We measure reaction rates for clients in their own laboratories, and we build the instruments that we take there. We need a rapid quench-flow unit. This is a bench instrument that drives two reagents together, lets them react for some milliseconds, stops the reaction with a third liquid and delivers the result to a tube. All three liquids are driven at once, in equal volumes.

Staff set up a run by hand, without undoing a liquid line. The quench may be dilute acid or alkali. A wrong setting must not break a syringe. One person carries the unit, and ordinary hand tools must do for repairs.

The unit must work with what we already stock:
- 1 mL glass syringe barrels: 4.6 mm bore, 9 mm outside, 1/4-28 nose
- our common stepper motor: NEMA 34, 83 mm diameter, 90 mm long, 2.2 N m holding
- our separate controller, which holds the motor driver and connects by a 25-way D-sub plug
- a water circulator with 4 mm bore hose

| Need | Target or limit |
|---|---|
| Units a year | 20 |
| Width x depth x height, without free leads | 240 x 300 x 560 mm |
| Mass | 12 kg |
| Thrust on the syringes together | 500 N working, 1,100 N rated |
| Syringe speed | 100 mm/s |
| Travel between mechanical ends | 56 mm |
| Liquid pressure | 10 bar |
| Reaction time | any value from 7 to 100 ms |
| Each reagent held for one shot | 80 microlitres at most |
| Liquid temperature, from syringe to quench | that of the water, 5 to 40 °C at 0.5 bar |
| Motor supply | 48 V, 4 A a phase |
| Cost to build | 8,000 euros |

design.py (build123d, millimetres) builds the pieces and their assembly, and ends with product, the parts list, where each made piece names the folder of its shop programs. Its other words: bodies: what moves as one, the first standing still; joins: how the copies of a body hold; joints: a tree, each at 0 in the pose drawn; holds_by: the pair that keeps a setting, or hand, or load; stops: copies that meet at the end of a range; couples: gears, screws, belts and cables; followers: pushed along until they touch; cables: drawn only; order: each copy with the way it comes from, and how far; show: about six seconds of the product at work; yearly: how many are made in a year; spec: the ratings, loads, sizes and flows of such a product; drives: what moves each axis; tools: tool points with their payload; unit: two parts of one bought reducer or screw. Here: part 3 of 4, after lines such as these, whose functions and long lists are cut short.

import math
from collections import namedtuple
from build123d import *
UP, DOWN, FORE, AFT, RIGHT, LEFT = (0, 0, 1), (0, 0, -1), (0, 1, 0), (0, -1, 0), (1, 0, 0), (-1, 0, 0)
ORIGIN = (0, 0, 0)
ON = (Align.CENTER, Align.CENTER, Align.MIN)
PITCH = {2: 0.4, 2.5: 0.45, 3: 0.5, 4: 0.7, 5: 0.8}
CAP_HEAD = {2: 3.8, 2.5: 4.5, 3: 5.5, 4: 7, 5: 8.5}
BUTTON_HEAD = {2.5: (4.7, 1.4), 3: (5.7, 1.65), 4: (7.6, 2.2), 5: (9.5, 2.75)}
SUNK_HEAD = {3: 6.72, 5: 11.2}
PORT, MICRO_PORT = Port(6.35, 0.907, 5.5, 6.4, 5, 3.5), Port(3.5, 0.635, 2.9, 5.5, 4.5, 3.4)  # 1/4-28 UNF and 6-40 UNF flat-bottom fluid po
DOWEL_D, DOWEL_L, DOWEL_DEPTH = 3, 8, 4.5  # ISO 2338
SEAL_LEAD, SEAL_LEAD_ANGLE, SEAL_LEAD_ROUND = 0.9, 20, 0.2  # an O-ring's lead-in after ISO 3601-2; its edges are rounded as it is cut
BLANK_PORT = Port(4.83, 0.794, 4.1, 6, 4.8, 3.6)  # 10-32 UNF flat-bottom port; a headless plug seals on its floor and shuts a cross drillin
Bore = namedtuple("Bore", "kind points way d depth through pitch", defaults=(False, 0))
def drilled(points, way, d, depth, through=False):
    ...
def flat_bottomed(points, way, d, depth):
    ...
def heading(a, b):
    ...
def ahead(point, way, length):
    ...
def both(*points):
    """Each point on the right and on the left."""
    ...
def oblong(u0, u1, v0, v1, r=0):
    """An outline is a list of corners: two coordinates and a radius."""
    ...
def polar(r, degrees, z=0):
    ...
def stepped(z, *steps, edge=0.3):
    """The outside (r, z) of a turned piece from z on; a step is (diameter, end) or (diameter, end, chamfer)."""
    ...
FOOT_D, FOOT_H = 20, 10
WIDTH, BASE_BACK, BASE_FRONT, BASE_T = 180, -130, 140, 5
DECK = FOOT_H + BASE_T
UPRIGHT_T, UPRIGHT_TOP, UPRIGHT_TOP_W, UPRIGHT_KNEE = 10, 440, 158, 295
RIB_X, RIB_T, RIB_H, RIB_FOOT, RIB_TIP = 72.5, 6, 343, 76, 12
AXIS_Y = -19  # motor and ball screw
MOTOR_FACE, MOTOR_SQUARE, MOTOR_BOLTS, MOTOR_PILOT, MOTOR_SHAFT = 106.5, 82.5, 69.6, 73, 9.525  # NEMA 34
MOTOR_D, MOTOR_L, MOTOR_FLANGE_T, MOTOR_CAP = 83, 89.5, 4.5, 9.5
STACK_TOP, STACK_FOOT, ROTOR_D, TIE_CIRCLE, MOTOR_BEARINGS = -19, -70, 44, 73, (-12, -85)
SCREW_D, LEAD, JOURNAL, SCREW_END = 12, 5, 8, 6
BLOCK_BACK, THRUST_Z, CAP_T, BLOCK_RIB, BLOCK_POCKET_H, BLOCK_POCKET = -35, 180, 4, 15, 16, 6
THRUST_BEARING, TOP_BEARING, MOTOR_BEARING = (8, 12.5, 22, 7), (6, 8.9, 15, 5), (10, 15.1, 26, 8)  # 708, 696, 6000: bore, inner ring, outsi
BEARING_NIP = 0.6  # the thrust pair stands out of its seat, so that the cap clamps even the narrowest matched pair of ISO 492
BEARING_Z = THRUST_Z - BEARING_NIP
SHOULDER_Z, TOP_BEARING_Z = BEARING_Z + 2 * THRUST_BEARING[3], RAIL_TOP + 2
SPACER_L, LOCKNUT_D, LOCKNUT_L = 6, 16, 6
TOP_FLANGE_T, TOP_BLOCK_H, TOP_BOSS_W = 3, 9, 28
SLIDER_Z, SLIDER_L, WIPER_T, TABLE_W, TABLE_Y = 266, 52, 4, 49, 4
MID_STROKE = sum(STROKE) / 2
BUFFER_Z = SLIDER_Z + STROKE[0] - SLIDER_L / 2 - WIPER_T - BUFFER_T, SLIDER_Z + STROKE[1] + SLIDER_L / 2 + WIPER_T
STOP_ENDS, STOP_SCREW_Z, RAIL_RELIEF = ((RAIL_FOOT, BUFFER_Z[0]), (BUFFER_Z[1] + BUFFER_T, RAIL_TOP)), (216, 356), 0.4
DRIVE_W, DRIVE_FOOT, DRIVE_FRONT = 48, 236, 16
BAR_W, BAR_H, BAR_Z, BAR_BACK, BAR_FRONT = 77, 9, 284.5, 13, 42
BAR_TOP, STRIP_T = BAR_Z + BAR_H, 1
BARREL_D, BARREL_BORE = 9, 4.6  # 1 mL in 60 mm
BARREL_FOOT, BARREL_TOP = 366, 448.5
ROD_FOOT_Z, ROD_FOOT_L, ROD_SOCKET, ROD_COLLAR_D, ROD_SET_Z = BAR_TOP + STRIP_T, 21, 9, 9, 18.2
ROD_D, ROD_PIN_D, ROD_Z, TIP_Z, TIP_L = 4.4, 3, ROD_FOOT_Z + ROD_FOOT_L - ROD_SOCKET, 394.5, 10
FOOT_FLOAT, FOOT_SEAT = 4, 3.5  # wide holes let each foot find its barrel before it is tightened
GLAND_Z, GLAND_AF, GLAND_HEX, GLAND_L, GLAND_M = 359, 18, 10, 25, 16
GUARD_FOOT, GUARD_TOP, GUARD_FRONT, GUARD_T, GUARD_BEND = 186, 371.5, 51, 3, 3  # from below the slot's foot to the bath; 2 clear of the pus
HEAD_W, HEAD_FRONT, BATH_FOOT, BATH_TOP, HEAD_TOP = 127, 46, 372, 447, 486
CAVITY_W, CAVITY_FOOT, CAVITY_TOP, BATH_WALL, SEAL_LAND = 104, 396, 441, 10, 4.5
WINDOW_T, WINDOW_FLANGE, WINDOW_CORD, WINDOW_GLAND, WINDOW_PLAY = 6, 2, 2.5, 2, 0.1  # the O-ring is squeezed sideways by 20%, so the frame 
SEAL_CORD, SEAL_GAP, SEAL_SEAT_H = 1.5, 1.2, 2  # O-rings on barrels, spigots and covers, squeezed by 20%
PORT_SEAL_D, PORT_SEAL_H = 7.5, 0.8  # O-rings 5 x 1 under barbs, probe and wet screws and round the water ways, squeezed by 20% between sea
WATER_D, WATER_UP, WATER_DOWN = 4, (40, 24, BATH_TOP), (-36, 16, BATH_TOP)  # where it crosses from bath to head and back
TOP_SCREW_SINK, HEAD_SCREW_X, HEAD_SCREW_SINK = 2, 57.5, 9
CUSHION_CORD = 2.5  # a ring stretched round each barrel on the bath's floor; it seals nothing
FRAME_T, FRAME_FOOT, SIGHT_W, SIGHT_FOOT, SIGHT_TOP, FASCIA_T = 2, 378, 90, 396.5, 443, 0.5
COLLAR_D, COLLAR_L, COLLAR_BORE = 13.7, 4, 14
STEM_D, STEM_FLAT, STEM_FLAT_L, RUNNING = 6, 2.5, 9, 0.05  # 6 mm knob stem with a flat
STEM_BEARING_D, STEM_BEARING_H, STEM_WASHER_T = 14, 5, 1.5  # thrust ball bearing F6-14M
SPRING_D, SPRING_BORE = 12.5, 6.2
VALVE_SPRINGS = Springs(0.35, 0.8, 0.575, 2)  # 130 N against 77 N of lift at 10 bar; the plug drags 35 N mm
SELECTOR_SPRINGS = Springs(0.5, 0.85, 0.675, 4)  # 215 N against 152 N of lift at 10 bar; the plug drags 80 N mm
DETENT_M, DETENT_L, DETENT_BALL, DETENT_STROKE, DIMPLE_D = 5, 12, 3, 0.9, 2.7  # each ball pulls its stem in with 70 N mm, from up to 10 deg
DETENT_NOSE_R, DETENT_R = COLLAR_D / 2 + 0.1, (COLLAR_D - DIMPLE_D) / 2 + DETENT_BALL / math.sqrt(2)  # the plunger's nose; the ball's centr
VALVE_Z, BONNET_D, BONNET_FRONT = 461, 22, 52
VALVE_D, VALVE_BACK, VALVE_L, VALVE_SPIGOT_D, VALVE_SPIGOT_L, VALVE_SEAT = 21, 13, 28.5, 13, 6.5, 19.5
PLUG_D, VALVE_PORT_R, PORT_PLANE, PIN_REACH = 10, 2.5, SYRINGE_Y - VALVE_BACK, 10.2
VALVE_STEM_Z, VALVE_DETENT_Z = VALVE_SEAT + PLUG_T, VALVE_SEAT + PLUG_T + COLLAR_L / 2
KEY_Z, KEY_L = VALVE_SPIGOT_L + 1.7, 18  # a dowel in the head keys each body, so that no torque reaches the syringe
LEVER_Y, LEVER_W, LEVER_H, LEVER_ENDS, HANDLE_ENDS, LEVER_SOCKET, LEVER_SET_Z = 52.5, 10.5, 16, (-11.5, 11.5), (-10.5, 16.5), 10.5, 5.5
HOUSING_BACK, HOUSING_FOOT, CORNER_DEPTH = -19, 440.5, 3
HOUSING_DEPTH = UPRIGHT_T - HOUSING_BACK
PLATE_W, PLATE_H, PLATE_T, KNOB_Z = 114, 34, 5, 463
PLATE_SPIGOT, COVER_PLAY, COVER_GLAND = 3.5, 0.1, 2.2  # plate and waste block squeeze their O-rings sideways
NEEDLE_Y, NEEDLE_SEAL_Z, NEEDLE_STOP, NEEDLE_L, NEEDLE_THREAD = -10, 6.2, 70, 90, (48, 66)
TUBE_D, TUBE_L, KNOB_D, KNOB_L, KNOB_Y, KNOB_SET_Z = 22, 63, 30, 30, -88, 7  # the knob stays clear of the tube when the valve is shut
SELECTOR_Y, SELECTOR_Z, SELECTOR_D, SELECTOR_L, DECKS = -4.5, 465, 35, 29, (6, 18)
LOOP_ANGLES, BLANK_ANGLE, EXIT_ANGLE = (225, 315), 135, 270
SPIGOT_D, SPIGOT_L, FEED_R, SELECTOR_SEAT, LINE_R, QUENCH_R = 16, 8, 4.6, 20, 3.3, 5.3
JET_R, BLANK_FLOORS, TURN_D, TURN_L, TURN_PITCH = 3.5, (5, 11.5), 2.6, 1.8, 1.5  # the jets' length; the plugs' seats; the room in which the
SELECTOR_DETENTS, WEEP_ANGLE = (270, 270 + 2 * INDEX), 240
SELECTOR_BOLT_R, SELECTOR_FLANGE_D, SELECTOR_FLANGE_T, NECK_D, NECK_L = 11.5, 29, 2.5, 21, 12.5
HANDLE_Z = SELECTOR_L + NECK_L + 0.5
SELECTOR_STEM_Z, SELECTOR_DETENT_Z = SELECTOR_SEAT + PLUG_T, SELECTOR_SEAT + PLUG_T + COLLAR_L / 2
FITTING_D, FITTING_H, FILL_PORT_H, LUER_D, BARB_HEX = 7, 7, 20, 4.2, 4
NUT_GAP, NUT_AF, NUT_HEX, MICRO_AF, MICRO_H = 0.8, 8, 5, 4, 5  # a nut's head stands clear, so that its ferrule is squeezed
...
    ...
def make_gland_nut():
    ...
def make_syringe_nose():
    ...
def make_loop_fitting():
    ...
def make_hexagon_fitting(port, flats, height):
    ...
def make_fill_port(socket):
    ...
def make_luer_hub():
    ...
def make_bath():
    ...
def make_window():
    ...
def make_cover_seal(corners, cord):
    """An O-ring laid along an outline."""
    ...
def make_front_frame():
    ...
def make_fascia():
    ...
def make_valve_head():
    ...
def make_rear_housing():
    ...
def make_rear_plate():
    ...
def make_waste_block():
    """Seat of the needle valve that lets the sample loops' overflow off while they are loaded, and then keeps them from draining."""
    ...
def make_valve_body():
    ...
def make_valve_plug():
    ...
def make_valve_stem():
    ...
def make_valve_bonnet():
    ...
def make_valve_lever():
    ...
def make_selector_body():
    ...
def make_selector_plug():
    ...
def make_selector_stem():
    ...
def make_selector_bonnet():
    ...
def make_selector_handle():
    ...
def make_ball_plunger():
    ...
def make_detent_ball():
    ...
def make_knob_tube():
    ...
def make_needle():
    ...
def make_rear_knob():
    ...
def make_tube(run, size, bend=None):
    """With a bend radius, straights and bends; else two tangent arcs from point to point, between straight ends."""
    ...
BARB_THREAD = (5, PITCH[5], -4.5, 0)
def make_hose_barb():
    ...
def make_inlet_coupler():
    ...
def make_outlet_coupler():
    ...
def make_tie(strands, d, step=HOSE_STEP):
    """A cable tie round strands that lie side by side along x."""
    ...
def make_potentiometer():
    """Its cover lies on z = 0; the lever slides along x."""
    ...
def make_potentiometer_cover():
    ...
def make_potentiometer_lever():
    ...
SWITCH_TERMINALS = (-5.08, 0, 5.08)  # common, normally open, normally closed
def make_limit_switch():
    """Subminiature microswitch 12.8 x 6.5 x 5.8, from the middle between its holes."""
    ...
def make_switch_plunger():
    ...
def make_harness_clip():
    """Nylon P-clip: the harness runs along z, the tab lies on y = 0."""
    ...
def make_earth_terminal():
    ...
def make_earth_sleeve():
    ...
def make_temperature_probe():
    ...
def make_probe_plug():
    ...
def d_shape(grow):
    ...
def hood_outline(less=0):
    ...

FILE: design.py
def make_plug_hood():
    with BuildPart() as hood:
        pad_y(hood_outline(), -HOOD_T / 2, HOOD_T / 2)
        fillet([e for face in hood.faces().filter_by(Axis.Y) for e in face.edges() if e.center().Z < -0.1], HOOD_BLEND)
        pad_y(oblong(-DSUB_L, DSUB_L, -DSUB_L, 0), -HOOD_SEAM / 2, HOOD_SEAM / 2, Mode.SUBTRACT)  # the seam between its halves
        pad_y(hood_outline(HOOD_SEAM), -HOOD_SEAM / 2, HOOD_SEAM / 2)
        for z0, z1 in ((-2.5, 0), (-9, -7.5)):  # the lips over the shell's flange, and a grip rib
            pad_z(oblong(-DSUB_L / 2 + 4, DSUB_L / 2 - 7, -HOOD_T / 2 - 0.5, HOOD_T / 2 + 0.5, 0.5), z0, z1)
        with Locations((HOOD_EXIT_X, 0, 0)):
            disc(12.5, -HOOD_L - 1, 2 - HOOD_L)
            disc(14.5, -HOOD_L - 4, -HOOD_L - 1)  # cable clamp
            disc(9, -HOOD_L - 4, -10, Mode.SUBTRACT)
        holes(drilled(both((DSUB_JACKS / 2, 0, 0)), DOWN, 3.1, 4))
    return hood.part


def make_plug_shell():
    with BuildPart() as shell:
        pad_z(oblong(-DSUB_L / 2, DSUB_L / 2, -DSUB_W / 2, DSUB_W / 2, 1), 0, 1)
        pad_z(d_shape(0.4), 1, 6.5)
        pad_z(d_shape(0), 0, 6.5, Mode.SUBTRACT)
        holes(drilled(both((DSUB_JACKS / 2, 0, 0)), UP, 3.1, 1, True))
    return shell.part


def make_plug_insert():
    with BuildPart() as insert:
        pad_z(d_shape(0), 0, 6.8)
        holes(flat_bottomed([(2.77 * (k - (n - 1) / 2), y, 6.8) for n, y in ((13, 1.42), (12, -1.42)) for k in range(n)], DOWN, 1.3, 5))
    return insert.part


# ---------------------------------------------------------------- standard parts
def shank(m, length):
    return [(0.38 * m, -length), (m / 2, 0.12 * m - length)]


def socket_screw(profile, key, depth):
    top = profile[-1][1]
    with BuildPart() as screw:
        turned(profile)
        pad_z(hexagon(key), top - depth, top, Mode.SUBTRACT)
    return screw.part


def make_cap_screw(m, length):
    r = CAP_HEAD[m] / 2
    return socket_screw(shank(m, length) + [(m / 2, 0), (r, 0), (r, 0.9 * m), (0.9 * r, m)], m - 0.5 if m < 4 else m - 1, 0.55 * m)


def make_button_screw(m, length):
    d, h = BUTTON_HEAD[m]
    return socket_screw(shank(m, length) + [(m / 2, 0), (d / 2, 0), (d / 2, 0.15 * h), (0.42 * d, 0.6 * h), (0.27 * d, h)], 0.63 * m, 0.7 * h)


def make_sunk_screw(m, length):
    r = SUNK_HEAD[m] / 2
    return socket_screw(shank(m, length) + [(m / 2, m / 2 - r), (r, 0)], (m + 1) / 2, 0.44 * m)


def make_set_screw(m, length):
    return socket_screw(shank(m, length) + [(m / 2, 0)], m / 2, 1.2)


def make_blanking_plug():
    """Its sealing face is z = 0."""
    port = BLANK_PORT
    return socket_screw(stepped(0, (port.core - 0.3, port.depth - port.entered, 0.1), (port.d, port.depth, 0.25)), 2.4, 2.5)


def make_toothed_washer():
    with BuildPart() as washer:
        ring(4.3, 8, 0, 0.8)  # as high as its twisted teeth stand
        with PolarLocations(4, 8):
            Box(2, 1.2, 2, mode=Mode.SUBTRACT)
    return washer.part


def make_pan_screw():
    with BuildPart() as screw:
        turned(shank(3, 8) + [(1.5, 0), (2.8, 0), (2.8, 1.1), (2.4, 1.9), (1.6, 2.4)])
        with Locations((0, 0, 1)):
            Box(2.8, 0.7, 2, align=ON, mode=Mode.SUBTRACT)
            Box(0.7, 2.8, 2, align=ON, mode=Mode.SUBTRACT)
    return screw.part


def make_disc_spring(size):
    """Unloaded, about its middle: in its stack it is drawn into its neighbours by as much as it is squeezed."""
    h = size.free / 2
    with BuildPart() as spring:
        spun([(SPRING_D / 2, -h), (SPRING_D / 2, size.t - h), (SPRING_BORE / 2, h), (SPRING_BORE / 2, h - size.t)])
    return spring.part


def make_stem_bearing():
    """Housing washer and caged balls, above the shaft washer."""
    with BuildPart() as bearing:
        ring(STEM_D + 0.2, STEM_BEARING_D, STEM_BEARING_H - STEM_WASHER_T, STEM_BEARING_H)
        ring(STEM_D + 1.6, STEM_BEARING_D - 1.6, STEM_WASHER_T, STEM_BEARING_H - STEM_WASHER_T)
    return bearing.part


def make_o_ring(bore, cord):
    with BuildPart() as seal:
        Torus((bore + cord) / 2, cord / 2)
    return seal.part


# ---------------------------------------------------------------- places
def put(piece, points, way=DOWN, back=0):
    """Copies that point along way with their -z, each back from its point."""
    return [Plane(ahead(p, way, -back), z_dir=-Vector(way)).location * piece for p in points]


def on_axis(piece, *heights):
    return [Pos(0, AXIS_Y, z) * piece for z in heights]


def in_valves(piece, place=Pos()):
    return [Plane(p, x_dir=LEFT, z_dir=FORE).location * place * piece for p in syringes(VALVE_Z, VALVE_BACK)]


def radial(r, angle, z, outward=1):
    return Plane(polar(r, angle, z), z_dir=polar(outward, angle)).location


def stacked(springs, stem_z):
    return [Pos(Z=stem_z + COLLAR_L + (k + 0.5) * springs.fitted) * Rot(X=180 * k) for k in range(springs.count)]


def over_springs(springs, stem_z):
    return Pos(Z=stem_z + COLLAR_L + springs.count * springs.fitted)


def on_cover(y, z=KNOB_Z):
    return Pos(0, y, z) * Rot(X=90)


def at_end(run, back=0):
    way = heading(*run[-2:])
    return Plane(Vector(run[-1]) - way * back, x_dir=way.cross(Vector(UP)), z_dir=way).location


def on_knob_axis(y):
    return Plane((0, y, KNOB_Z), x_dir=RIGHT, z_dir=AFT).location


def coil_point(degrees, grow=0, y=0):
    u, v, _ = polar(1, degrees)
    x, z, _ = Vector((COIL_SIZE[0] + grow) * u, (COIL_SIZE[1] + grow) * v).rotate(Axis.Z, COIL_TILT)
    return ahead(COIL_AT, (x, y, z), 1)


SWITCHES = [Plane((SWITCH_X, 0, z), x_dir=UP, z_dir=AFT) for z in SWITCH_Z]
SWITCH_TIPS = [tuple(s.from_local_coords((SWITCH_PX, 5.9, SWITCH_T / 2))) for s in SWITCHES]
POT = Plane(BRACKET_AT, x_dir=UP, z_dir=FORE)
EARTH = Plane(ahead(EARTH_AT, UP, 0.8), x_dir=polar(1, EARTH_ANGLE), z_dir=UP)

if __name__ == "__main__":
    motor, selector = Pos(MOTOR_AT), SELECTOR.location
    dowel, blank, port_seal = plain_turned(stepped(0, (DOWEL_D, DOWEL_L))), make_blanking_plug(), make_o_ring(5, 1)
    fine_fitting, micro_fitting = make_hexagon_fitting(PORT, NUT_AF, FITTING_H), make_hexagon_fitting(MICRO_PORT, MICRO_AF, MICRO_H)
    wide_fitting, lever_screw, ball_plunger, detent_ball = make_loop_fitting(), make_set_screw(3, 6), make_ball_plunger(), make_detent_ball()
    valve_spring, selector_spring = make_disc_spring(VALVE_SPRINGS), make_disc_spring(SELECTOR_SPRINGS)
    stem_bearing, stem_washer = make_stem_bearing(), plain_ring(STEM_D, STEM_BEARING_D - 0.2, STEM_WASHER_T)
    barrel_seal, hose_clip, luer_hub = make_o_ring(BARREL_D, SEAL_CORD), plain_ring(HOSE[0] - 0.3, HOSE[0] + 0.7, 3), make_luer_hub()
    coil, tie_screw, harness_clip, limit_switch = make_motor_coil(), make_cap_screw(3, 82), make_harness_clip(), make_limit_switch()
    lever_set = Plane((0, -STEM_FLAT - 6, LEVER_SET_Z), z_dir=AFT).location
    ties = [Plane(at, x_dir=FORE, z_dir=way).location * make_tie(strands, HOSE[0] - squeeze) for at, way, strands, squeeze in HOSE_TIES]
    assembly = Compound(children=[
        Pos(DECK_AT) * make_base(),  # Base-1
        *put(plain_turned([(7.5, -FOOT_H), (8.6, 1 - FOOT_H), (FOOT_D / 2, 0)]), FEET),  # Foot
        Pos(DECK_AT) * make_upright(),  # Upright-1
        *put(make_sunk_screw(5, 16), UPRIGHT_SCREWS, UP, BASE_T),  # Upright screw
        *[Pos(p) * rib for rib in [make_rib()] for p in both((RIB_X, 0, DECK))],  # Rib
        *put(make_sunk_screw(3, 12), RIB_FOOT_SCREWS, UP, BASE_T),  # Rib foot screw
        *put(make_button_screw(3, 16), RIB_SCREWS + THRUST_SCREWS, AFT, UPRIGHT_T),  # Face screw
        *put(make_motor_post(), POSTS),  # Motor post
        *put(make_sunk_screw(5, 12), POSTS, UP, BASE_T),  # Post screw
        *put(make_sunk_screw(5, 12), POSTS, DOWN, MOTOR_FACE - DECK),  # Motor screw
        motor * make_motor_flange(),  # Motor flange-1
        motor * make_motor_stator(),  # Motor stator-1
        *[motor * Rot(Z=45 * k) * coil for k in range(8)],  # Motor coil
        motor * Pos(Z=STACK_FOOT - 5.6) * plain_ring(48, 65, 1.6),  # Motor connection board-1
        motor * make_motor_rear_cap(),  # Motor rear cap-1
        *put(tie_screw, [ahead(MOTOR_AT, polar(TIE_CIRCLE / 2, 45 + 90 * k, 3 - MOTOR_L), 1) for k in range(4)], UP),  # Motor tie screw
        *on_axis(plain_ring(MOTOR_BEARING[0] + 0.04, *MOTOR_BEARING[2:]), *[MOTOR_FACE + z for z in MOTOR_BEARINGS]),  # Motor bearing
        motor * Pos(Z=MOTOR_BEARINGS[1] - 0.5) * plain_ring(20, 25.5, 0.5),  # Motor wave washer-1
        motor * make_motor_rotor(),  # Motor rotor-1
        Pos(COUPLING_AT) * make_coupling(),  # Coupling-1
        *put(make_cap_screw(4, 12), CLAMP_SCREWS, FORE, 4),  # Coupling screw
        Pos(RAIL_AT) * make_rail(),  # Rail-1
        Pos(SLIDER_AT) * make_slider(),  # Slider-1
        *on_axis(make_slider_wiper(), SLIDER_Z - SLIDER_L / 2 - WIPER_T, SLIDER_Z + SLIDER_L / 2),  # Slider wiper
        *on_axis(make_ball_screw(), SHOULDER_Z),  # Ball screw
        Pos(0, AXIS_Y, STOP_ENDS[0][0]) * make_lower_stop(),  # Lower stop-1
        Pos(0, AXIS_Y, STOP_ENDS[1][0]) * make_upper_stop(),  # Upper stop-1
        *put(make_button_screw(4, 10), STOP_SCREWS, FORE),  # Stop screw
        *on_axis(make_buffer(), *BUFFER_Z),  # Buffer
        Pos(THRUST_AT) * make_thrust_block(),  # Thrust block-1
        *put(make_cap_screw(3, 16), RAIL_SCREWS[0], UP, 8),  # Thrust block screw
        *on_axis(plain_ring(THRUST_BEARING[1] + 0.1, *THRUST_BEARING[2:]), BEARING_Z + THRUST_BEARING[3], BEARING_Z),  # Thrust bearing outer ring
        *on_axis(plain_ring(*THRUST_BEARING[:2], THRUST_BEARING[3]), BEARING_Z + THRUST_BEARING[3], BEARING_Z),  # Thrust bearing inner ring
        *on_axis(make_bearing_cap(), BEARING_Z),  # Bearing cap
        *put(make_sunk_screw(3, 10), CAP_SCREWS, UP, CAP_T + BEARING_NIP),  # Bearing cap screw
        *on_axis(make_bearing_spacer(), BEARING_Z - SPACER_L),  # Bearing spacer
        *on_axis(make_locknut(), BEARING_Z - SPACER_L - LOCKNUT_L),  # Locknut
        Pos(TOP_AT) * make_top_block(),  # Top block-1
        *put(make_cap_screw(3, 10), RAIL_SCREWS[1], DOWN, TOP_FLANGE_T),  # Top block screw
        *on_axis(plain_ring(TOP_BEARING[1] + 0.1, *TOP_BEARING[2:]), TOP_BEARING_Z),  # Top bearing outer ring
        *on_axis(plain_ring(*TOP_BEARING[:2], TOP_BEARING[3]), TOP_BEARING_Z),  # Top bearing inner ring
        *on_axis(make_circlip(), TOP_BEARING_Z + TOP_BEARING[3]),  # Circlip
        *put(dowel, RAIL_DOWELS[0] + RAIL_DOWELS[1] + HEAD_DOWELS, DOWN, -DOWEL_L / 2),  # Dowel
        *put(dowel, THRUST_DOWELS + DRIVE_DOWELS, FORE, -DOWEL_L / 2),  # Dowel
        Pos(DRIVE_AT) * make_drive_block(),  # Drive block-1
        *put(make_cap_screw(4, 20), DRIVE_SCREWS, AFT, DRIVE_FRONT - TABLE_Y),  # Drive block screw
        Pos(BAR_AT) * make_push_bar(),  # Push bar-1
        *put(make_cap_screw(4, 35), BAR_SCREWS, AFT, BAR_FRONT - BAR_BACK),  # Push bar screw
        Pos(STRIP_AT) * make_wear_strip(),  # Wear strip-1
        *put(make_button_screw(2.5, 6), STRIP_SCREWS, DOWN, STRIP_T),  # Wear strip screw
        Pos(GUARD_AT) * make_rod_guard(),  # Rod guard-1
        *put(make_button_screw(3, 8), GUARD_SCREWS, AFT, GUARD_T),  # Guard screw
        *[Pos(p) * foot for foot in [make_rod_foot()] for p in syringes(ROD_FOOT_Z)],  # Rod foot
        *put(make_cap_screw(3, 12), syringes(BAR_Z + FOOT_SEAT), UP),  # Rod foot screw
        *put(make_set_screw(3, 3), syringes(ROD_FOOT_Z + ROD_SET_Z), AFT, ROD_PIN_D / 2 + 3),  # Rod set screw
        *put(make_push_rod(), syringes(ROD_Z)),  # Push rod
        *put(make_plunger_tip(), syringes(TIP_Z)),  # Plunger tip
        *put(plain_ring(BARREL_BORE, BARREL_D, BARREL_TOP - BARREL_FOOT), syringes(BARREL_FOOT)),  # Syringe barrel
        *put(make_syringe_nose(), syringes(VALVE_Z - VALVE_D / 2), UP),  # Syringe nose
        *put(make_gland_nut(), syringes(GLAND_Z)),  # Gland nut
        *put(barrel_seal, syringes(GLAND_Z + GLAND_L + SEAL_SEAT_H / 2) + syringes(BATH_TOP - SEAL_SEAT_H / 2)),  # Barrel seal
        *put(make_o_ring(BARREL_D - 0.2, CUSHION_CORD), syringes(CAVITY_FOOT + CUSHION_CORD / 2)),  # Barrel cushion
        Pos(BATH_AT) * make_bath(),  # Bath-1
        *put(make_cap_screw(3, 16), BATH_SCREWS, FORE, UPRIGHT_T - 3),  # Bath screw
        *put(make_button_screw(5, 25), TOP_SCREW_SEATS, AFT),  # Slide top screw
        on_cover(HEAD_FRONT - WINDOW_FLANGE - WINDOW_CORD / 2, CAVITY_FOOT) * make_cover_seal(round_cavity(WINDOW_GLAND / 2 - WINDOW_PLAY), WINDOW_CORD),  # Window seal-1
        Pos(WINDOW_AT) * make_window(),  # Window-1
        Pos(FRAME_AT) * make_front_frame(),  # Front frame-1
        *put(make_pan_screw(), FRAME_LOWER + FRAME_UPPER, AFT, FRAME_T),  # Frame screw
        Pos(ahead(FRAME_AT, FORE, FRAME_T)) * make_fascia(),  # Fascia-1
        Pos(HEAD_AT) * make_valve_head(),  # Valve head-1
        *put(make_cap_screw(5, 40), HEAD_SCREWS, DOWN, HEAD_TOP - BATH_TOP - HEAD_SCREW_SINK),  # Head screw
        *put(plain_turned(stepped(0, (DOWEL_D, KEY_L))), KEYS, DOWN, -KEY_L),  # Valve key
        *put(make_o_ring(VALVE_SPIGOT_D, SEAL_CORD), VALVE_SHOULDERS, AFT, -SEAL_LEAD - SEAL_SEAT_H / 2),  # Valve seal
        *in_valves(make_valve_body()),  # Valve body
        *in_valves(make_valve_plug(), Pos(Z=VALVE_SEAT)),  # Valve plug
        *in_valves(make_valve_stem(), Pos(Z=VALVE_STEM_Z)),  # Valve stem
        *in_valves(dowel, radial(PIN_REACH - DOWEL_L, 180, VALVE_DETENT_Z)),  # Stop pin
        *[spring for place in stacked(VALVE_SPRINGS, VALVE_STEM_Z) for spring in in_valves(valve_spring, place)],  # Valve spring
        *in_valves(stem_washer, over_springs(VALVE_SPRINGS, VALVE_STEM_Z)),  # Stem bearing washer
        *in_valves(stem_bearing, over_springs(VALVE_SPRINGS, VALVE_STEM_Z)),  # Stem bearing
        *in_valves(ball_plunger, radial(DETENT_NOSE_R, 90, VALVE_DETENT_Z, -1)),  # Ball plunger
        *in_valves(detent_ball, radial(DETENT_R, 90, VALVE_DETENT_Z)),  # Detent ball
        *in_valves(make_valve_bonnet(), Pos(Z=VALVE_L)),  # Valve bonnet
        *in_valves(make_valve_lever(), Pos(Z=LEVER_Y - VALVE_BACK)),  # Valve lever
        *in_valves(lever_screw, Pos(Z=LEVER_Y - VALVE_BACK) * lever_set),  # Lever set screw
        *put(make_fill_port(WIDE_TUBE[0] - TUBE_NIP), FILL_PORTS[::2]),  # Fill port
        *put(make_fill_port(LUER_D), FILL_PORTS[1:2]),  # Quench port
        Pos(FILL_A_RUN[0]) * make_tube(FILL_A_RUN, WIDE_TUBE),  # Fill tube A-1
        Pos(FILL_B_RUN[0]) * make_tube(FILL_B_RUN, WIDE_TUBE),  # Fill tube B-1
        *[at_end(run) * luer_hub for run in (FILL_A_RUN, FILL_B_RUN)],  # Luer hub
        Pos(HOUSING_AT) * make_rear_housing(),  # Rear housing-1
        *put(make_cap_screw(3, 35), HOUSING_LOWER + HOUSING_UPPER, FORE, HOUSING_DEPTH - CORNER_DEPTH),  # Housing screw
        Pos(HOUSING_AT) * make_rear_plate(),  # Rear plate-1
        *put(make_button_screw(3, 10), PLATE_SCREWS, FORE, PLATE_T),  # Rear plate screw
        on_cover(UPRIGHT_T - SEAL_GAP / 2) * make_cover_seal(round_jacket(JACKET_GROOVE), SEAL_CORD),  # Housing seal-1
        on_cover(HOUSING_BACK + COVER_GLAND / 2) * make_cover_seal(round_jacket(SEAL_GAP / 2 - COVER_PLAY), SEAL_CORD),  # Rear plate seal-1
        on_cover(HOUSING_BACK + COVER_GLAND - SEAL_CORD / 2) * make_cover_seal(round_waste_block(COVER_PLAY - SEAL_GAP / 2), SEAL_CORD),  # Waste block seal-1
        Pos(HOUSING_AT) * make_waste_block(),  # Waste block-1
        *put(make_button_screw(2.5, 12), WASTE_SCREWS, FORE, PLATE_T),  # Waste block screw
        on_knob_axis(HOUSING_BACK - PLATE_T) * make_knob_tube(),  # Knob tube-1
        *put(make_sunk_screw(3, 12), TUBE_SCREWS, AFT),  # Knob tube screw
        on_knob_axis(NEEDLE_Y) * make_needle(),  # Needle-1
        on_knob_axis(NEEDLE_Y - NEEDLE_SEAL_Z) * make_o_ring(3.2, 1),  # Needle seal-1
        on_knob_axis(KNOB_Y) * make_rear_knob(),  # Rear knob-1
        *put(make_set_screw(4, 12), [(0, KNOB_Y - KNOB_SET_Z, KNOB_Z)], DOWN, STEM_FLAT + 12),  # Knob set screw
        selector * make_selector_body(),  # Selector body-1
        selector * Pos(Z=-SEAL_SEAT_H / 2) * make_o_ring(SPIGOT_D, SEAL_CORD),  # Selector seal-1
        selector * Pos(Z=SELECTOR_SEAT) * make_selector_plug(),  # Selector plug-1
        selector * Pos(Z=SELECTOR_STEM_Z) * make_selector_stem(),  # Selector stem-1
        *[selector * place * selector_spring for place in stacked(SELECTOR_SPRINGS, SELECTOR_STEM_Z)],  # Selector spring
        selector * over_springs(SELECTOR_SPRINGS, SELECTOR_STEM_Z) * stem_washer,  # Stem bearing washer-4
        selector * over_springs(SELECTOR_SPRINGS, SELECTOR_STEM_Z) * stem_bearing,  # Stem bearing-4
        selector * Pos(Z=SELECTOR_L) * make_selector_bonnet(),  # Selector bonnet-1
        selector * Pos(Z=HANDLE_Z) * make_selector_handle(),  # Selector handle-1
        selector * Pos(Z=HANDLE_Z) * lever_set * lever_screw,  # Lever set screw-4
        *put(make_cap_screw(3, 40), SELECTOR_SCREWS, RIGHT, SELECTOR_L + SELECTOR_FLANGE_T),  # Selector screw
        *[selector * radial(DETENT_NOSE_R, a, SELECTOR_DETENT_Z, -1) * ball_plunger for a in SELECTOR_DETENTS],  # Ball plunger

        *[selector * radial(DETENT_R, a, SELECTOR_DETENT_Z) * detent_ball for a in SELECTOR_DETENTS],  # Detent ball
        *[selector * radial(r, BLANK_ANGLE, z) * blank for r, z in zip(BLANK_FLOORS, DECKS)],  # Blanking plug
        *put(fine_fitting, VALVE_OUTLETS, FORE),  # Tube fitting
        selector * radial(SELECTOR_D / 2, EXIT_ANGLE, DECKS[1]) * fine_fitting,  # Tube fitting-4
        *[selector * fitting for fitting in put(micro_fitting, FEEDS.values(), UP)],  # Micro fitting
        *[fitting for at, way in ((WASTE_IN, LEFT), (WASTE_OUT, RIGHT), (WASTE_GLAND, UP)) for fitting in put(micro_fitting, [at], way)],  # Micro fitting
        Pos(SAMPLE_RUNS[0][0]) * make_tube(SAMPLE_RUNS[0], SAMPLE_TUBES[0], BEND_R),  # Sample loop A-1
        Pos(SAMPLE_RUNS[1][0]) * make_tube(SAMPLE_RUNS[1], SAMPLE_TUBES[1], BEND_R),  # Sample loop B-1
        Pos(QUENCH_RUN[0]) * make_tube(QUENCH_RUN, FINE_TUBE, BEND_R),  # Quench tube-1
        Pos(OVERFLOW_RUN[0]) * make_tube(OVERFLOW_RUN, FINE_TUBE, BEND_R),  # Overflow tube-1
        Pos(WASTE_RUN[0]) * make_tube(WASTE_RUN, FINE_TUBE, BEND_R),  # Waste tube-1
        Pos(EXIT_RUN[0]) * make_tube(EXIT_RUN, FINE_TUBE, BEND_R),  # Exit tube-1
        *[selector * radial(SELECTOR_D / 2, a, DECKS[0]) * wide_fitting for a in LOOP_ANGLES],  # Loop inlet fitting
        *[selector * radial(SELECTOR_D / 2, a, DECKS[1]) * wide_fitting for a in LOOP_ANGLES],  # Loop outlet fitting
        Pos(LONG_LOOP_RUN[0]) * make_tube(LONG_LOOP_RUN, DELAY_TUBES[0]),  # Long delay loop-1
        Pos(SHORT_LOOP_RUN[0]) * make_tube(SHORT_LOOP_RUN, DELAY_TUBES[1]),  # Short delay loop-1
        *put(port_seal, BARBS + [PROBE_AT], FORE, -PORT_SEAL_H / 2),  # Port seal
        *put(port_seal, TOP_SCREW_SEATS, AFT, -PORT_SEAL_H / 2),  # Port seal
        *put(port_seal, [WATER_UP, WATER_DOWN], DOWN, -PORT_SEAL_H / 2),  # Port seal
        *put(make_hose_barb(), BARBS, FORE),  # Hose barb
        Pos(INLET_RUN[0]) * make_tube(INLET_RUN, HOSE),  # Inlet hose-1
        Pos(OUTLET_RUN[0]) * make_tube(OUTLET_RUN, HOSE),  # Outlet hose-1
        at_end(INLET_RUN) * make_inlet_coupler(),  # Inlet coupler-1
        at_end(OUTLET_RUN) * make_outlet_coupler(),  # Outlet coupler-1
        *put(hose_clip, BARBS, FORE, UPRIGHT_T + 0.7),  # Hose clip
        *[at_end(run, 3.7) * hose_clip for run in (INLET_RUN, OUTLET_RUN)],  # Hose clip
        *ties[:2],  # Inlet hose tie
        ties[2],  # Outlet hose tie-1
        at_end(OUTLET_RUN, -4) * Rot(Z=-90) * make_tie(1, COUPLER_D),  # Coupler tie-1
        *[Plane(coil_point(a, 0.6, -1 - a / 180), x_dir=heading(coil_point(a), coil_point(a, 1)), z_dir=heading(coil_point(a), coil_point(a, 1)).cross(Vector(FORE))).location
          * make_tie(2, 4, 5.2) for a in WIRE_TIES],  # Wire tie
        *[Pos(CAM_AT) * Rot(X=turn) * cam for cam in [make_limit_cam()] for turn in (180, 0)],  # Limit cam
        *put(plain_ring(3, 6, CAM_SHIM), CAM_SCREWS, LEFT),  # Cam shim
        *put(make_cap_screw(2.5, 6), CAM_SCREWS, LEFT, CAM_SHIM + CAM_T - 2.5),  # Cam screw
        *[s.location * limit_switch for s in SWITCHES],  # Limit switch
        *put(make_switch_plunger(), SWITCH_TIPS, RIGHT),  # Switch plunger
        *put(make_cap_screw(2, 10), SWITCH_SCREWS, FORE, SWITCH_T),  # Switch screw
        Pos(BRACKET_AT) * make_potentiometer_bracket(),  # Potentiometer bracket-1
        *put(make_button_screw(3, 8), BRACKET_SCREWS, FORE, BRACKET_T),  # Bracket screw
        POT.location * make_potentiometer(),  # Potentiometer-1
        POT.location * make_potentiometer_cover(),  # Potentiometer cover-1
        POT.location * Pos(X=-MID_STROKE) * make_potentiometer_lever(),  # Potentiometer lever-1
        *put(make_button_screw(2.5, 4), POT_SCREWS, FORE, 1),  # Potentiometer screw
        Pos(FORK_AT) * make_potentiometer_fork(),  # Potentiometer fork-1
        *put(make_cap_screw(2.5, 10), FORK_SCREWS, RIGHT, FORK_T - 2.5),  # Fork screw
        *[Pos(x, 0, z) * Rot(Y=90 - 90 * side) * harness_clip for x, z, side in CLIPS],  # Harness clip
        *put(make_button_screw(3, 6), CLIP_SCREWS, FORE, 1.6),  # Clip screw
        Pos(EARTH_AT) * make_toothed_washer(),  # Earth washer-1
        EARTH.location * make_earth_terminal(),  # Earth terminal-1
        EARTH.location * make_earth_sleeve(),  # Earth sleeve-1
        EARTH.location * Pos(Z=0.75) * make_button_screw(4, 6),  # Earth screw-1
        *put(make_temperature_probe(), [PROBE_AT], FORE),  # Temperature probe
        PROBE_PLUG.location * make_probe_plug(),  # Probe plug-1
        DSUB.location * make_plug_hood(),  # Plug hood-1
        DSUB.location * make_plug_shell(),  # Plug shell-1
        DSUB.location * make_plug_insert(),  # Plug insert-1
    ])


# ---------------------------------------------------------------- the product
def copies(name, last, first=1):
    return [f"{name}-{k}" for k in range(first, last + 1)]


def threads(bores=(), *male):
    return ([{"male": False, "d": b.d, "pitch": b.pitch, "from": p, "to": ahead(p, b.way, b.depth)} for b in bores if b.kind == "tap" for p in b.points]
            + [{"male": True, "d": d, "pitch": pitch, "from": [0, 0, z0], "to": [0, 0, z1]} for d, pitch, z0, z1 in male])


def bought(name, finish, grams=None, material=None, **more):
    return {key: value for key, value in dict(bought=name, finish=finish, grams=grams, material=material, **more).items() if value}


ALU, STEEL, WET_STEEL, ACETAL = "aluminium 6061-T6", "stainless steel 303", "stainless steel 316", "acetal (POM)"
PPSU = "PPSU"
BLACK, BRIGHT, DARK, CREAM, WHITE, BLACK_PLASTIC = "black anodised", "stainless steel", "blackened steel", "#d9cfa3 plastic", "#eceef2 plastic", "black plastic"
MADE = {  # material, finish, holes, male thread
    "Base": (ALU, "#0c0c0d paint", BASE_HOLES), "Upright": (ALU, "#8d949e paint", UPRIGHT_HOLES), "Rib": (ALU, BLACK, RIB_HOLES), "Motor post": (STEEL, BRIGHT, POST_HOLES),
    "Thrust block": (ALU, BLACK, THRUST_HOLES), "Bearing cap": (ALU, BLACK), "Top block": (ALU, BLACK, TOP_HOLES), "Bearing spacer": (STEEL, BRIGHT),
    "Lower stop": (ALU, BLACK, STOP_HOLES[0]), "Upper stop": (ALU, BLACK, STOP_HOLES[1]), "Buffer": ("rubber NBR", "black rubber"),  # 90 Shore A
    "Drive block": (ALU, BLACK, DRIVE_HOLES), "Push bar": (ALU, BLACK, BAR_HOLES), "Wear strip": ("stainless steel 304", BRIGHT),
    "Rod foot": (STEEL, BRIGHT, ROD_FOOT_HOLES), "Push rod": (WET_STEEL, BRIGHT, (), ROD_THREAD), "Plunger tip": ("PTFE", WHITE, TIP_HOLES),
    "Gland nut": ("PVC", "#737b82 plastic", (), GLAND_THREAD), "Bath": (ALU, "aluminium", BATH_HOLES), "Window": ("acrylic", "clear"), "Rod guard": ("acrylic", "clear"),
    "Front frame": ("stainless steel 304", BRIGHT), "Fascia": ("aluminium 5052-H32", BLACK), "Valve head": (ALU, BLACK, HEAD_HOLES),
    "Valve body": (PPSU, CREAM, VALVE_HOLES), "Valve plug": ("PTFE", WHITE), "Valve stem": (STEEL, BRIGHT), "Valve bonnet": (ACETAL, BLACK_PLASTIC, (), BONNET_THREAD),
    "Valve lever": (ACETAL, BLACK_PLASTIC, LEVER_HOLES), "Rear housing": (ALU, BLACK, HOUSING_HOLES), "Rear plate": (ALU, BLACK, PLATE_HOLES),
    "Waste block": (PPSU, CREAM, WASTE_HOLES), "Knob tube": (ACETAL, BLACK_PLASTIC, TUBE_HOLES), "Needle": (WET_STEEL, BRIGHT, (), SPINDLE_THREAD),
    "Rear knob": (ALU, "aluminium", KNOB_HOLES), "Selector body": (PPSU, CREAM, SELECTOR_HOLES), "Selector plug": ("PTFE", WHITE), "Selector stem": (STEEL, BRIGHT),
    "Selector bonnet": (ALU, BLACK), "Selector handle": (ACETAL, BLACK_PLASTIC, HANDLE_HOLES), "Limit cam": (ALU, BLACK),
    "Potentiometer bracket": ("aluminium 5052-H32", "aluminium", BRACKET_HOLES), "Potentiometer fork": (ACETAL, BLACK_PLASTIC),
}
BRIGHT_SCREWS = {
    "Upright screw": "ISO10642 M5x16", "Rib foot screw": "ISO10642 M3x12", "Face screw": "ISO7380 M3x16", "Post screw": "ISO10642 M5x12", "Motor screw": "ISO10642 M5x12",
    "Thrust block screw": "ISO4762 M3x16", "Bearing cap screw": "ISO10642 M3x10", "Drive block screw": "ISO4762 M4x20", "Push bar screw": "ISO4762 M4x35",
    "Wear strip screw": "ISO7380 M2.5x6", "Rod foot screw": "ISO4762 M3x12", "Rod set screw": "ISO4026 M3x3", "Bath screw": "ISO4762 M3x16", "Slide top screw": "ISO7380 M5x25",
    "Frame screw": "ISO7045 M3x8", "Housing screw": "ISO4762 M3x35", "Rear plate screw": "ISO7380 M3x10", "Knob set screw": "ISO4026 M4x12", "Knob tube screw": "ISO10642 M3x12",
    "Cam screw": "ISO4762 M2.5x6", "Bracket screw": "ISO7380 M3x8", "Potentiometer screw": "ISO7380 M2.5x4", "Fork screw": "ISO4762 M2.5x10", "Clip screw": "ISO7380 M3x6",
    "Earth screw": "ISO7380 M4x6", "Dowel": "ISO2338 3x8", "Stop pin": "ISO2338 3x8", "Valve key": "ISO2338 3x18", "Head screw": "ISO4762 M5x40",
    "Guard screw": "ISO7380 M3x8", "Lever set screw": "ISO4026 M3x6", "Top bearing outer ring": "BEARING 696", "Top bearing inner ring": "BEARING 696",
}
DARK_SCREWS = {"Coupling screw": "ISO4762 M4x12", "Top block screw": "ISO4762 M3x10", "Waste block screw": "ISO7380 M2.5x12", "Switch screw": "ISO4762 M2x10",
               "Stop screw": "ISO7380 M4x10", "Selector screw": "ISO4762 M3x40"}
MOTOR = "hybrid stepper motor NEMA 34, round 83 x 90, 200 steps, 48 V 4 A, 2.2 N m"
SLIDE = "ball screw slide: U-rail 48 x 227 with slider and preloaded ball screw 12 x 5, 3.8 kN"
COUPLING = "clamping beam coupling 30 x 57, bores 9.525 and 6, 6 N m"
BEARING_708 = "angular contact bearing 708, 8 x 22 x 7, matched for light preload"
SYRINGE = "syringe barrel 1 mL, borosilicate, with 1/4-28 nose"
POTENTIOMETER = "slide potentiometer 60 mm, 83 long, 10k linear, 5 V"
SWITCH = "subminiature microswitch 12.8 x 6.5 x 5.8, 1 A 125 V"
PLUNGER = "ball plunger M5 x 12, slot, stainless, heavy spring, 15 to 22 N"
STEM_BEARING = "thrust ball bearing F6-14M, 6 x 14 x 5, stainless"
TERMINAL = "crimp ring terminal M4, red, 0.5-1.5 mm2"
DSUB_PLUG = "D-sub plug DB-25 with metal hood and cable clamp, 5 A a contact"
NUT, MICRO_NUT = [{"threads": threads((), (port.d, port.pitch, -port.entered, 0))} for port in (PORT, MICRO_PORT)]
TUBES = {"Sample loop A": SAMPLE_TUBES[0], "Sample loop B": SAMPLE_TUBES[1], "Quench tube": FINE_TUBE, "Overflow tube": FINE_TUBE, "Waste tube": FINE_TUBE, "Exit tube": FINE_TUBE,
         "Fill tube A": WIDE_TUBE, "Fill tube B": WIDE_TUBE, "Long delay loop": DELAY_TUBES[0], "Short delay loop": DELAY_TUBES[1]}
TIES = {"Inlet hose tie-1": "Inlet hose-1", "Inlet hose tie-2": "Inlet hose-1", "Outlet hose tie-1": "Outlet hose-1", "Coupler tie-1": "Outlet coupler-1"}
PIECES = {
    **{name: {"folder": name.lower().replace(" ", "_"), "material": material, "finish": finish, "threads": threads(*cut)} for name, (material, finish, *cut) in MADE.items()},
    **{name: bought(size, BRIGHT) for name, size in BRIGHT_SCREWS.items()},
    **{name: bought(size, DARK) for name, size in DARK_SCREWS.items()},
    "Foot": bought("FOOT 20x10", "black rubber"),
    "Motor flange": bought(MOTOR, "aluminium", 130, "aluminium"),
    "Motor stator": bought(MOTOR, "#26282a paint", 1190, "laminated steel"),
    "Motor coil": bought(MOTOR, "copper", 26, "copper"),
    "Motor connection board": bought(MOTOR, "green plastic", 5, "FR4"),
    "Motor rear cap": bought(MOTOR, "aluminium", 85, "aluminium"),
    "Motor tie screw": bought(MOTOR, "zinc steel", 5, "steel"),
    "Motor bearing": bought(MOTOR, "bright steel", 19, "bearing steel"),
    "Motor wave washer": bought(MOTOR, DARK, 1, "spring steel"),
    "Motor rotor": bought(MOTOR, "bright steel", 610, "steel"),
    "Coupling": bought(COUPLING, BRIGHT, 250, "stainless steel", threads=threads(COUPLING_HOLES)),
    "Rail": bought(SLIDE, "#68655f paint", 960, "bearing steel", threads=threads(RAIL_BORES)),  # bare, darkened steel
    "Slider": bought(SLIDE, DARK, 480, "bearing steel", threads=threads(SLIDER_HOLES)),
    "Slider wiper": bought(SLIDE, BLACK_PLASTIC, 3, "pom"),
    "Ball screw": bought(SLIDE, "bright steel", 200, "bearing steel", threads=threads((), SCREW_THREAD)),
    "Earth washer": bought("toothed lock washer DIN 6797 A 4.3", BRIGHT, 0.1, "stainless steel"),
    "Cam shim": bought("shim ring 3 x 6 x 0.5, steel, DIN 988", "bright steel", 0.08, "steel"),
    "Blanking plug": bought("headless plug fitting 10-32 for a flat-bottom port, hexagon socket, black", BLACK_PLASTIC, 0.1, "PEEK",
                            threads=threads((), (BLANK_PORT.d, BLANK_PORT.pitch, BLANK_PORT.depth - BLANK_PORT.entered, BLANK_PORT.depth))),
    "Thrust bearing outer ring": bought(BEARING_708, "bright steel", 8, "bearing steel"),
    "Thrust bearing inner ring": bought(BEARING_708, "bright steel", 4, "bearing steel"),
    "Locknut": bought("self-locking bearing locknut M8x1, 16 x 6", DARK, 6, "steel", threads=threads([Bore("tap", [ORIGIN], UP, JOURNAL, LOCKNUT_L, True, 1)])),
    "Circlip": bought("shaft circlip DIN 471 6 x 0.7, groove 5.7 x 0.8", DARK, 0.15, "spring steel", flexible=True),
    "Syringe barrel": bought(SYRINGE, "clear", 9, "glass"),
    "Syringe nose": bought(SYRINGE, WHITE, 0.5, "PTFE", **NUT),
    "Barrel seal": bought("ORING 9x1.5", "black rubber", material="rubber FKM"),
    "Barrel cushion": bought("ORING 8.8x2.5", "black rubber", material="rubber FKM"),
    "Port seal": bought("ORING 5x1", "black rubber", material="rubber FKM"),
    "Window seal": bought("O-ring 90 x 2.5, FKM, stretched round the window", "black rubber", 2.7, "rubber FKM"),
    "Needle seal": bought("ORING 3.2x1", "black rubber", material="rubber FKM"),
    "Valve seal": bought("ORING 13x1.5", "black rubber", material="rubber FKM"),
    "Selector seal": bought("ORING 16x1.5", "black rubber", material="rubber FKM"),
    "Housing seal": bought("O-ring 76 x 1.5, FKM, laid in the housing's groove", "black rubber", 0.8, "rubber FKM"),
    "Rear plate seal": bought("O-ring 71 x 1.5, FKM, stretched round the plate's boss", "black rubber", 0.75, "rubber FKM"),
    "Waste block seal": bought("O-ring 30 x 1.5, FKM, stretched round the block's spigot", "black rubber", 0.33, "rubber FKM"),
    "Valve spring": bought("disc spring DIN 2093 C, 12.5 x 6.2 x 0.35, 151 N", BRIGHT, 0.25, "stainless spring steel 301", flexible=True),
    "Selector spring": bought("disc spring DIN 2093 B, 12.5 x 6.2 x 0.5, 293 N", BRIGHT, 0.36, "stainless spring steel 301", flexible=True),
    "Stem bearing": bought(STEM_BEARING, BRIGHT, 2.1, "stainless steel 420"),
    "Stem bearing washer": bought(STEM_BEARING, BRIGHT, 1.4, "stainless steel 420"),
    "Fill port": bought("long tube fitting 1/4-28 with ferrule for 3.2 mm tube", WHITE, 1, "PEEK", **NUT),
    "Quench port": bought("adapter 1/4-28 to female luer", WHITE, 1, "PEEK", **NUT),
    "Luer hub": bought("female luer hub, swaged on 3.2 mm tube", WHITE, 0.4, "PP"),
    "Tube fitting": bought("short flangeless tube fitting 1/4-28 for 1.6 mm tube, hexagon 8", WHITE, 0.6, "PEEK", **NUT),
    "Micro fitting": bought("flangeless tube fitting 6-40 for 1.6 mm tube, hexagon 4", WHITE, 0.12, "PEEK", **MICRO_NUT),
    "Loop inlet fitting": bought("flangeless tube fitting 1/4-28 for 3.2 mm tube, white", WHITE, 0.4, "PEEK", **NUT),
    "Loop outlet fitting": bought("flangeless tube fitting 1/4-28 for 3.2 mm tube, black", BLACK_PLASTIC, 0.4, "PEEK", **NUT),
    **{name: bought(f"PTFE tubing {d} x {bore}, cut to length", WHITE, 0.3 if d < 2 else 1.5, "PTFE", flexible=True) for name, (d, bore) in TUBES.items()},
    "Ball plunger": bought(PLUNGER, BRIGHT, 1.3, STEEL, threads=threads((), (DETENT_M, PITCH[DETENT_M], -DETENT_L, 0))),
    "Detent ball": bought(PLUNGER, BRIGHT, 0.11, "stainless steel 420"),
    "Hose barb": bought("hose barb fitting M5, hose 4 mm, straight, stainless", BRIGHT, 3.2, WET_STEEL, threads=threads((), BARB_THREAD)),
    **{name: bought("silicone hose 6 x 4, cut to length", "#c4c6b4 plastic", grams, "silicone", flexible=True) for name, grams in (("Inlet hose", 12), ("Outlet hose", 6))},  # translucent
    "Inlet coupler": bought("hose quick coupler body, hose 4 mm", WHITE, 3, "acetal"),
    "Outlet coupler": bought("hose quick coupler insert, hose 4 mm", WHITE, 5, "acetal"),
    "Hose clip": bought("crimped hose clip 6 mm", BRIGHT, 0.2, "stainless steel", flexible=True),
    **{name: bought("cable tie 2.5 x 100, nylon, 80 N", BLACK_PLASTIC, 0.3, "pa66", flexible=True) for name in ("Inlet hose tie", "Outlet hose tie", "Coupler tie", "Wire tie")},
    "Limit switch": bought(SWITCH, BLACK_PLASTIC, 0.5, "pbt"),
    "Switch plunger": bought(SWITCH, WHITE, 0.01, "pbt"),
    "Potentiometer": bought(POTENTIOMETER, "#24282a plastic", 5, "phenolic"),
    "Potentiometer cover": bought(POTENTIOMETER, "zinc steel", 3, "zinc steel"),
    "Potentiometer lever": bought(POTENTIOMETER, BLACK_PLASTIC, 0.5, "pom"),
    "Harness clip": bought("nylon P-clip 6 mm, 14 wide, M3, natural", "clear", 0.6, "pa66"),
    "Earth terminal": bought(TERMINAL, "tin", 0.56, "copper, tinned"),
    "Earth sleeve": bought(TERMINAL, "#c8372d plastic", 0.08, "pvc"),
    "Temperature probe": bought("Pt100 screw-in temperature sensor M5, four-wire", BRIGHT, 8, "stainless steel 316", threads=threads((), BARB_THREAD)),
    "Probe plug": bought("keyed wire plug, 4-way, 2.5 mm pitch", WHITE, 1, "pa66"),
    "Plug hood": bought(DSUB_PLUG, "#8c7650 paint", 55, "zinc"),  # ordered in trivalent passivation, dyed yellow, to RoHS
    "Plug shell": bought(DSUB_PLUG, "zinc steel", 6, "zinc steel"),
    "Plug insert": bought(DSUB_PLUG, WHITE, 5, "pbt"),
}


def step(names, way, travel=30):
    return {"put": [names] if isinstance(names, str) else names, "from": way, "travel": travel}


def laid(names, how="threaded"):
    return [{"put": [f"{name}-1"], "in_place": how} for name in names]


def group(name, first, *steps):
    return {"group": name, "steps": [{"put": [first] if isinstance(first, str) else first}, *steps]}


def from_selector(angle):
    return ahead(on_selector(1, angle, 0), SELECTOR_AT, -1)


VALVES = {1: "reagent A valve", 2: "quench valve", 3: "reagent B valve"}
MOTOR_CASE = ["Motor flange-1", "Motor stator-1", "Motor rear cap-1", "Motor connection board-1", "Motor wave washer-1",
              *copies("Motor coil", 8), *copies("Motor tie screw", 4), *copies("Motor bearing", 2)]
DETENTS = {**{k: (f"{name} detent", f"Valve stem-{k}", ahead(VALVE_OUTLETS[k - 1], (0, VALVE_DETENT_Z, DETENT_R), 1), UP) for k, name in VALVES.items()},
           **{k: (f"selector detent {k - 3}", "Selector stem-1", on_selector(DETENT_R, a, SELECTOR_DETENT_Z), from_selector(a)) for k, a in enumerate(SELECTOR_DETENTS, 4)}}
DETENT_OUT = DETENT_NOSE_R + DETENT_BALL / 2 - DETENT_STROKE - DETENT_R  # a ball's end of travel, from its seat
VALVE_SPRING_COPIES = {k: copies("Valve spring", VALVE_SPRINGS.count * len(VALVES))[k - 1::len(VALVES)] for k in VALVES}
# Set screws, ball plungers and the screws that ride on the slider go in with thread lock
ORDER = [
    {"put": ["Base-1"]}, step(copies("Foot", 4), DOWN), step(copies("Motor post", 4), UP), step(copies("Post screw", 4), DOWN),
    step(MOTOR_CASE + ["Motor rotor-1"], UP, 100), step(copies("Motor screw", 4), UP), step("Coupling-1", UP, 40),
    group("thrust end", "Thrust block-1", *[step([f"Thrust bearing outer ring-{k}", f"Thrust bearing inner ring-{k}"], DOWN) for k in (1, 2)]),
    group("lower stop", "Lower stop-1", step("Buffer-1", UP)), group("upper stop", "Upper stop-1", step("Buffer-2", DOWN)),
    group("slide", ["Rail-1", "Slider-1", "Ball screw-1", *copies("Slider wiper", 2)],
          step("@lower stop", DOWN, 80), step("@upper stop", UP, 110), step(copies("Stop screw", 2), AFT), step(copies("Dowel", 2), DOWN), step(copies("Dowel", 4, 3), UP),
          step("@thrust end", DOWN, 60), step(copies("Thrust block screw", 2), DOWN), step("Bearing cap-1", DOWN, 40), step(copies("Bearing cap screw", 4), DOWN),
          step("Bearing spacer-1", DOWN, 40), step("Locknut-1", DOWN), step("Top block-1", UP), step(copies("Top block screw", 2), UP),
          step(["Top bearing outer ring-1", "Top bearing inner ring-1"], UP), step("Circlip-1", UP),
          step(copies("Cam shim", 4), RIGHT), step(copies("Limit cam", 2), RIGHT), step(copies("Cam screw", 4), RIGHT), step("Potentiometer fork-1", LEFT), step(copies("Fork screw", 2), LEFT)),
    group("bath", "Bath-1", step(copies("Port seal", 3), AFT), step(copies("Hose barb", 2), AFT), step(copies("Dowel", 6, 5), UP),
          step(copies("Barrel seal", 3), DOWN), step(copies("Barrel seal", 6, 4), UP), step(copies("Port seal", 5, 4), FORE, 40), step(copies("Port seal", 7, 6), UP)),
    group("column", "Upright-1", step(copies("Dowel", 8, 7), AFT), step("@slide", AFT), step(copies("Face screw", 6, 5), FORE),
          step("@bath", FORE), step(copies("Bath screw", 4), AFT), step(copies("Slide top screw", 2), FORE, 60)),
    step("@column", UP, 160), step(copies("Upright screw", 4), DOWN), step(copies("Coupling screw", 2), AFT),
    step(copies("Rib", 2), AFT), step(copies("Face screw", 4), FORE), step(copies("Rib foot screw", 4), DOWN),
    group("head", "Valve head-1", step(copies("Valve seal", 3), FORE, 40), step(copies("Valve key", 3), UP)), step("@head", UP), step(copies("Head screw", 2), UP, 50),
    *[s for k in VALVES for s in (group(f"stem {k}", f"Valve stem-{k}", step(f"Stop pin-{k}", RIGHT)),
                                  *[step(name, FORE, 40) for name in (f"Valve body-{k}", f"Valve plug-{k}", f"@stem {k}", *VALVE_SPRING_COPIES[k],
                                                                      [f"Stem bearing washer-{k}", f"Stem bearing-{k}"], f"Valve bonnet-{k}")],
                                  step([f"Ball plunger-{k}", f"Detent ball-{k}"], UP))],
    step([*copies("Fill port", 2), "Quench port-1"], UP), step(copies("Barrel cushion", 3), FORE),
    *[step([f"Syringe barrel-{k}", f"Syringe nose-{k}"], DOWN, 90) for k in VALVES], step(copies("Gland nut", 3), DOWN),
    group("window", "Window-1", step("Window seal-1", AFT)), step("@window", FORE), step("Front frame-1", FORE), step(copies("Frame screw", 14), FORE), step("Fascia-1", FORE),
    step(copies("Valve lever", 3), FORE), step(copies("Lever set screw", 3), DOWN),
    *[s for k in VALVES for s in (group(f"plunger {k}", f"Rod foot-{k}", step(f"Push rod-{k}", UP), step(f"Rod set screw-{k}", FORE), step(f"Plunger tip-{k}", UP)),
                                  step(f"@plunger {k}", DOWN, 50))],
    step(copies("Dowel", 10, 9), FORE), step("Drive block-1", FORE, 40), step(copies("Drive block screw", 4), FORE),
    group("push bar", "Push bar-1", step("Wear strip-1", UP), step(copies("Wear strip screw", 2), UP)),
    step("@push bar", FORE), step(copies("Push bar screw", 2), FORE, 40), step(copies("Rod foot screw", 3), DOWN),
    step("Rod guard-1", FORE, 60), step(copies("Guard screw", 4), FORE),
    group("housing", "Rear housing-1", step("Housing seal-1", FORE), step("Selector seal-1", LEFT), step("Micro fitting-7", DOWN)),
    step("@housing", AFT), step(copies("Housing screw", 4), AFT, 40),
    *laid(["Fill tube A", "Fill tube B"]), *[step(f"Luer hub-{k}", heading(*run[-2:]), 8) for k, run in enumerate((FILL_A_RUN, FILL_B_RUN), 1)],

    # The four tubes are tightened in the selector on the bench, with a slotted socket, and are fed in ahead of it.
    group("selector", "Selector body-1", step(copies("Blanking plug", 2), from_selector(BLANK_ANGLE)), step(copies("Micro fitting", 4), RIGHT), step("Tube fitting-4", DOWN),
          *[step(f"Loop {end} fitting-{k}", from_selector(a)) for k, a in enumerate(LOOP_ANGLES, 1) for end in ("inlet", "outlet")],
          *[step(name, LEFT) for name in ("Selector plug-1", "Selector stem-1", *copies("Selector spring", SELECTOR_SPRINGS.count), ["Stem bearing washer-4", "Stem bearing-4"])],
          *[step([f"Ball plunger-{k}", f"Detent ball-{k}"], DETENTS[k][3]) for k in (4, 5)]),
    step("@selector", LEFT), step("Selector bonnet-1", LEFT), step(copies("Selector screw", 2), LEFT, 55), step("Selector handle-1", LEFT), step("Lever set screw-4", DOWN),
    step(copies("Tube fitting", 3), AFT, 45), *laid(["Sample loop A", "Sample loop B", "Quench tube"]),  # at the valves they are tightened through the housing's open back
    group("waste block", "Waste block-1", step("Waste block seal-1", AFT), step("Micro fitting-5", RIGHT), step("Micro fitting-6", LEFT)),
    group("waste valve", "Knob tube-1", step("Needle-1", FORE, 90), step("Rear plate-1", FORE), step(copies("Knob tube screw", 4), FORE), step("Needle seal-1", FORE),
          step("@waste block", FORE), step(copies("Waste block screw", 2), AFT, 80), step("Rear plate seal-1", FORE)),
    step("@waste valve", AFT), *laid(["Overflow tube", "Waste tube"]),  # both are tightened in the block before the plate is pushed home
    step(copies("Rear plate screw", 4), AFT), step("Rear knob-1", AFT), step("Knob set screw-1", UP),
    *laid(["Long delay loop", "Short delay loop", "Exit tube"]),
    *[step([f"Limit switch-{k}", f"Switch plunger-{k}"], AFT) for k in (1, 2)], step(copies("Switch screw", 4), AFT),
    step("Potentiometer bracket-1", AFT), step(copies("Bracket screw", 2), AFT),
    step(["Potentiometer-1", "Potentiometer cover-1", "Potentiometer lever-1"], AFT), step(copies("Potentiometer screw", 2), AFT),
    step(copies("Harness clip", 2), AFT), step(copies("Clip screw", 2), AFT),
    step("Earth washer-1", UP), step(["Earth terminal-1", "Earth sleeve-1"], UP), step("Earth screw-1", UP),
    step("Temperature probe-1", AFT, 40), step("Probe plug-1", AFT), step(["Plug hood-1", "Plug shell-1", "Plug insert-1"], UP),
    *laid(["Inlet hose", "Outlet hose"], "wound"), step("Inlet coupler-1", heading(*INLET_RUN[-2:])), step("Outlet coupler-1", heading(*OUTLET_RUN[-2:])),
    {"put": copies("Hose clip", 4), "in_place": "threaded"}, {"put": [*TIES, *copies("Wire tie", 2)], "in_place": "tied"},
]
TUBE_ENDS = {"Sample loop A": ("Tube fitting-1", "Micro fitting-1"), "Sample loop B": ("Tube fitting-3", "Micro fitting-2"), "Quench tube": ("Tube fitting-2", "Micro fitting-3"),
             "Overflow tube": ("Micro fitting-4", "Micro fitting-5"), "Waste tube": ("Micro fitting-6", "Micro fitting-7"), "Exit tube": ("Tube fitting-4",),
             "Long delay loop": ("Loop inlet fitting-1", "Loop outlet fitting-1"), "Short delay loop": ("Loop inlet fitting-2", "Loop outlet fitting-2")}
DOWEL_SEATS = ["Rail-1"] * 4 + ["Bath-1"] * 2 + ["Upright-1"] * 2 + ["Slider-1"] * 2
JOINS = [
    *[[foot, "Base-1", "glue"] for foot in copies("Foot", 4)], ["Fascia-1", "Front frame-1", "glue"],
    ["Window seal-1", "Window-1", "press"],  # stretched on and squeezed in its seat
    *[[pin, seat, "press"] for pin, seat in zip(copies("Dowel", 10), DOWEL_SEATS)], *[[f"Valve key-{k}", "Valve head-1", "press"] for k in VALVES],
    ["Buffer-1", "Lower stop-1", "glue"], ["Buffer-2", "Upper stop-1", "glue"],
    ["Coupling-1", "Motor rotor-1", "clamp"], ["Coupling-1", "Ball screw-1", "clamp"], *[[f"Stop pin-{k}", f"Valve stem-{k}", "press"] for k in VALVES],
    *[[f"{tube}-1", fitting, "crimp"] for tube, ends in TUBE_ENDS.items() for fitting in ends],
    ["Fill tube A-1", "Fill port-1", "crimp"], ["Fill tube B-1", "Fill port-2", "crimp"], ["Fill tube A-1", "Luer hub-1", "crimp"], ["Fill tube B-1", "Luer hub-2", "crimp"],
    *[j for k, end in enumerate(("Inlet", "Outlet"), 1) for j in ([f"Hose barb-{k}", f"{end} hose-1", "crimp"], [f"{end} coupler-1", f"{end} hose-1", "crimp"],
                                                                  [f"Hose clip-{k}", f"{end} hose-1", "crimp"], [f"Hose clip-{k + 2}", f"{end} hose-1", "crimp"])],
    *[[tie, hose, "tie"] for tie, hose in TIES.items()],
]


def cable(d, finish, *points):
    """A point is a place, or a place and a direction."""
    return {"d": d, "finish": finish, "through": [["frame", *(p if len(p) == 2 else (p,))] for p in points]}


def terminal(switch, k):
    return tuple(SWITCHES[switch].from_local_coords((SWITCH_TERMINALS[k], -5, SWITCH_T / 2))), RIGHT


HARNESS_TOP, HARNESS_FORK = ((66, HARNESS_Y, 293), (-0.3, 0, -1)), ((0, -80, 28), (-0.75, -0.6, -0.15))
HOOD_MOUTH = (tuple(DSUB.from_local_coords((HOOD_EXIT_X, 0, -HOOD_L - 3))), tuple(DSUB.z_dir))
EXIT_MOUTH, WASTE_MOUTH = [ahead(run[-1], heading(*run[-2:]), -2) for run in (EXIT_RUN, WASTE_RUN)]
PROBE_TAIL = ahead(PROBE_AT, AFT, 19)
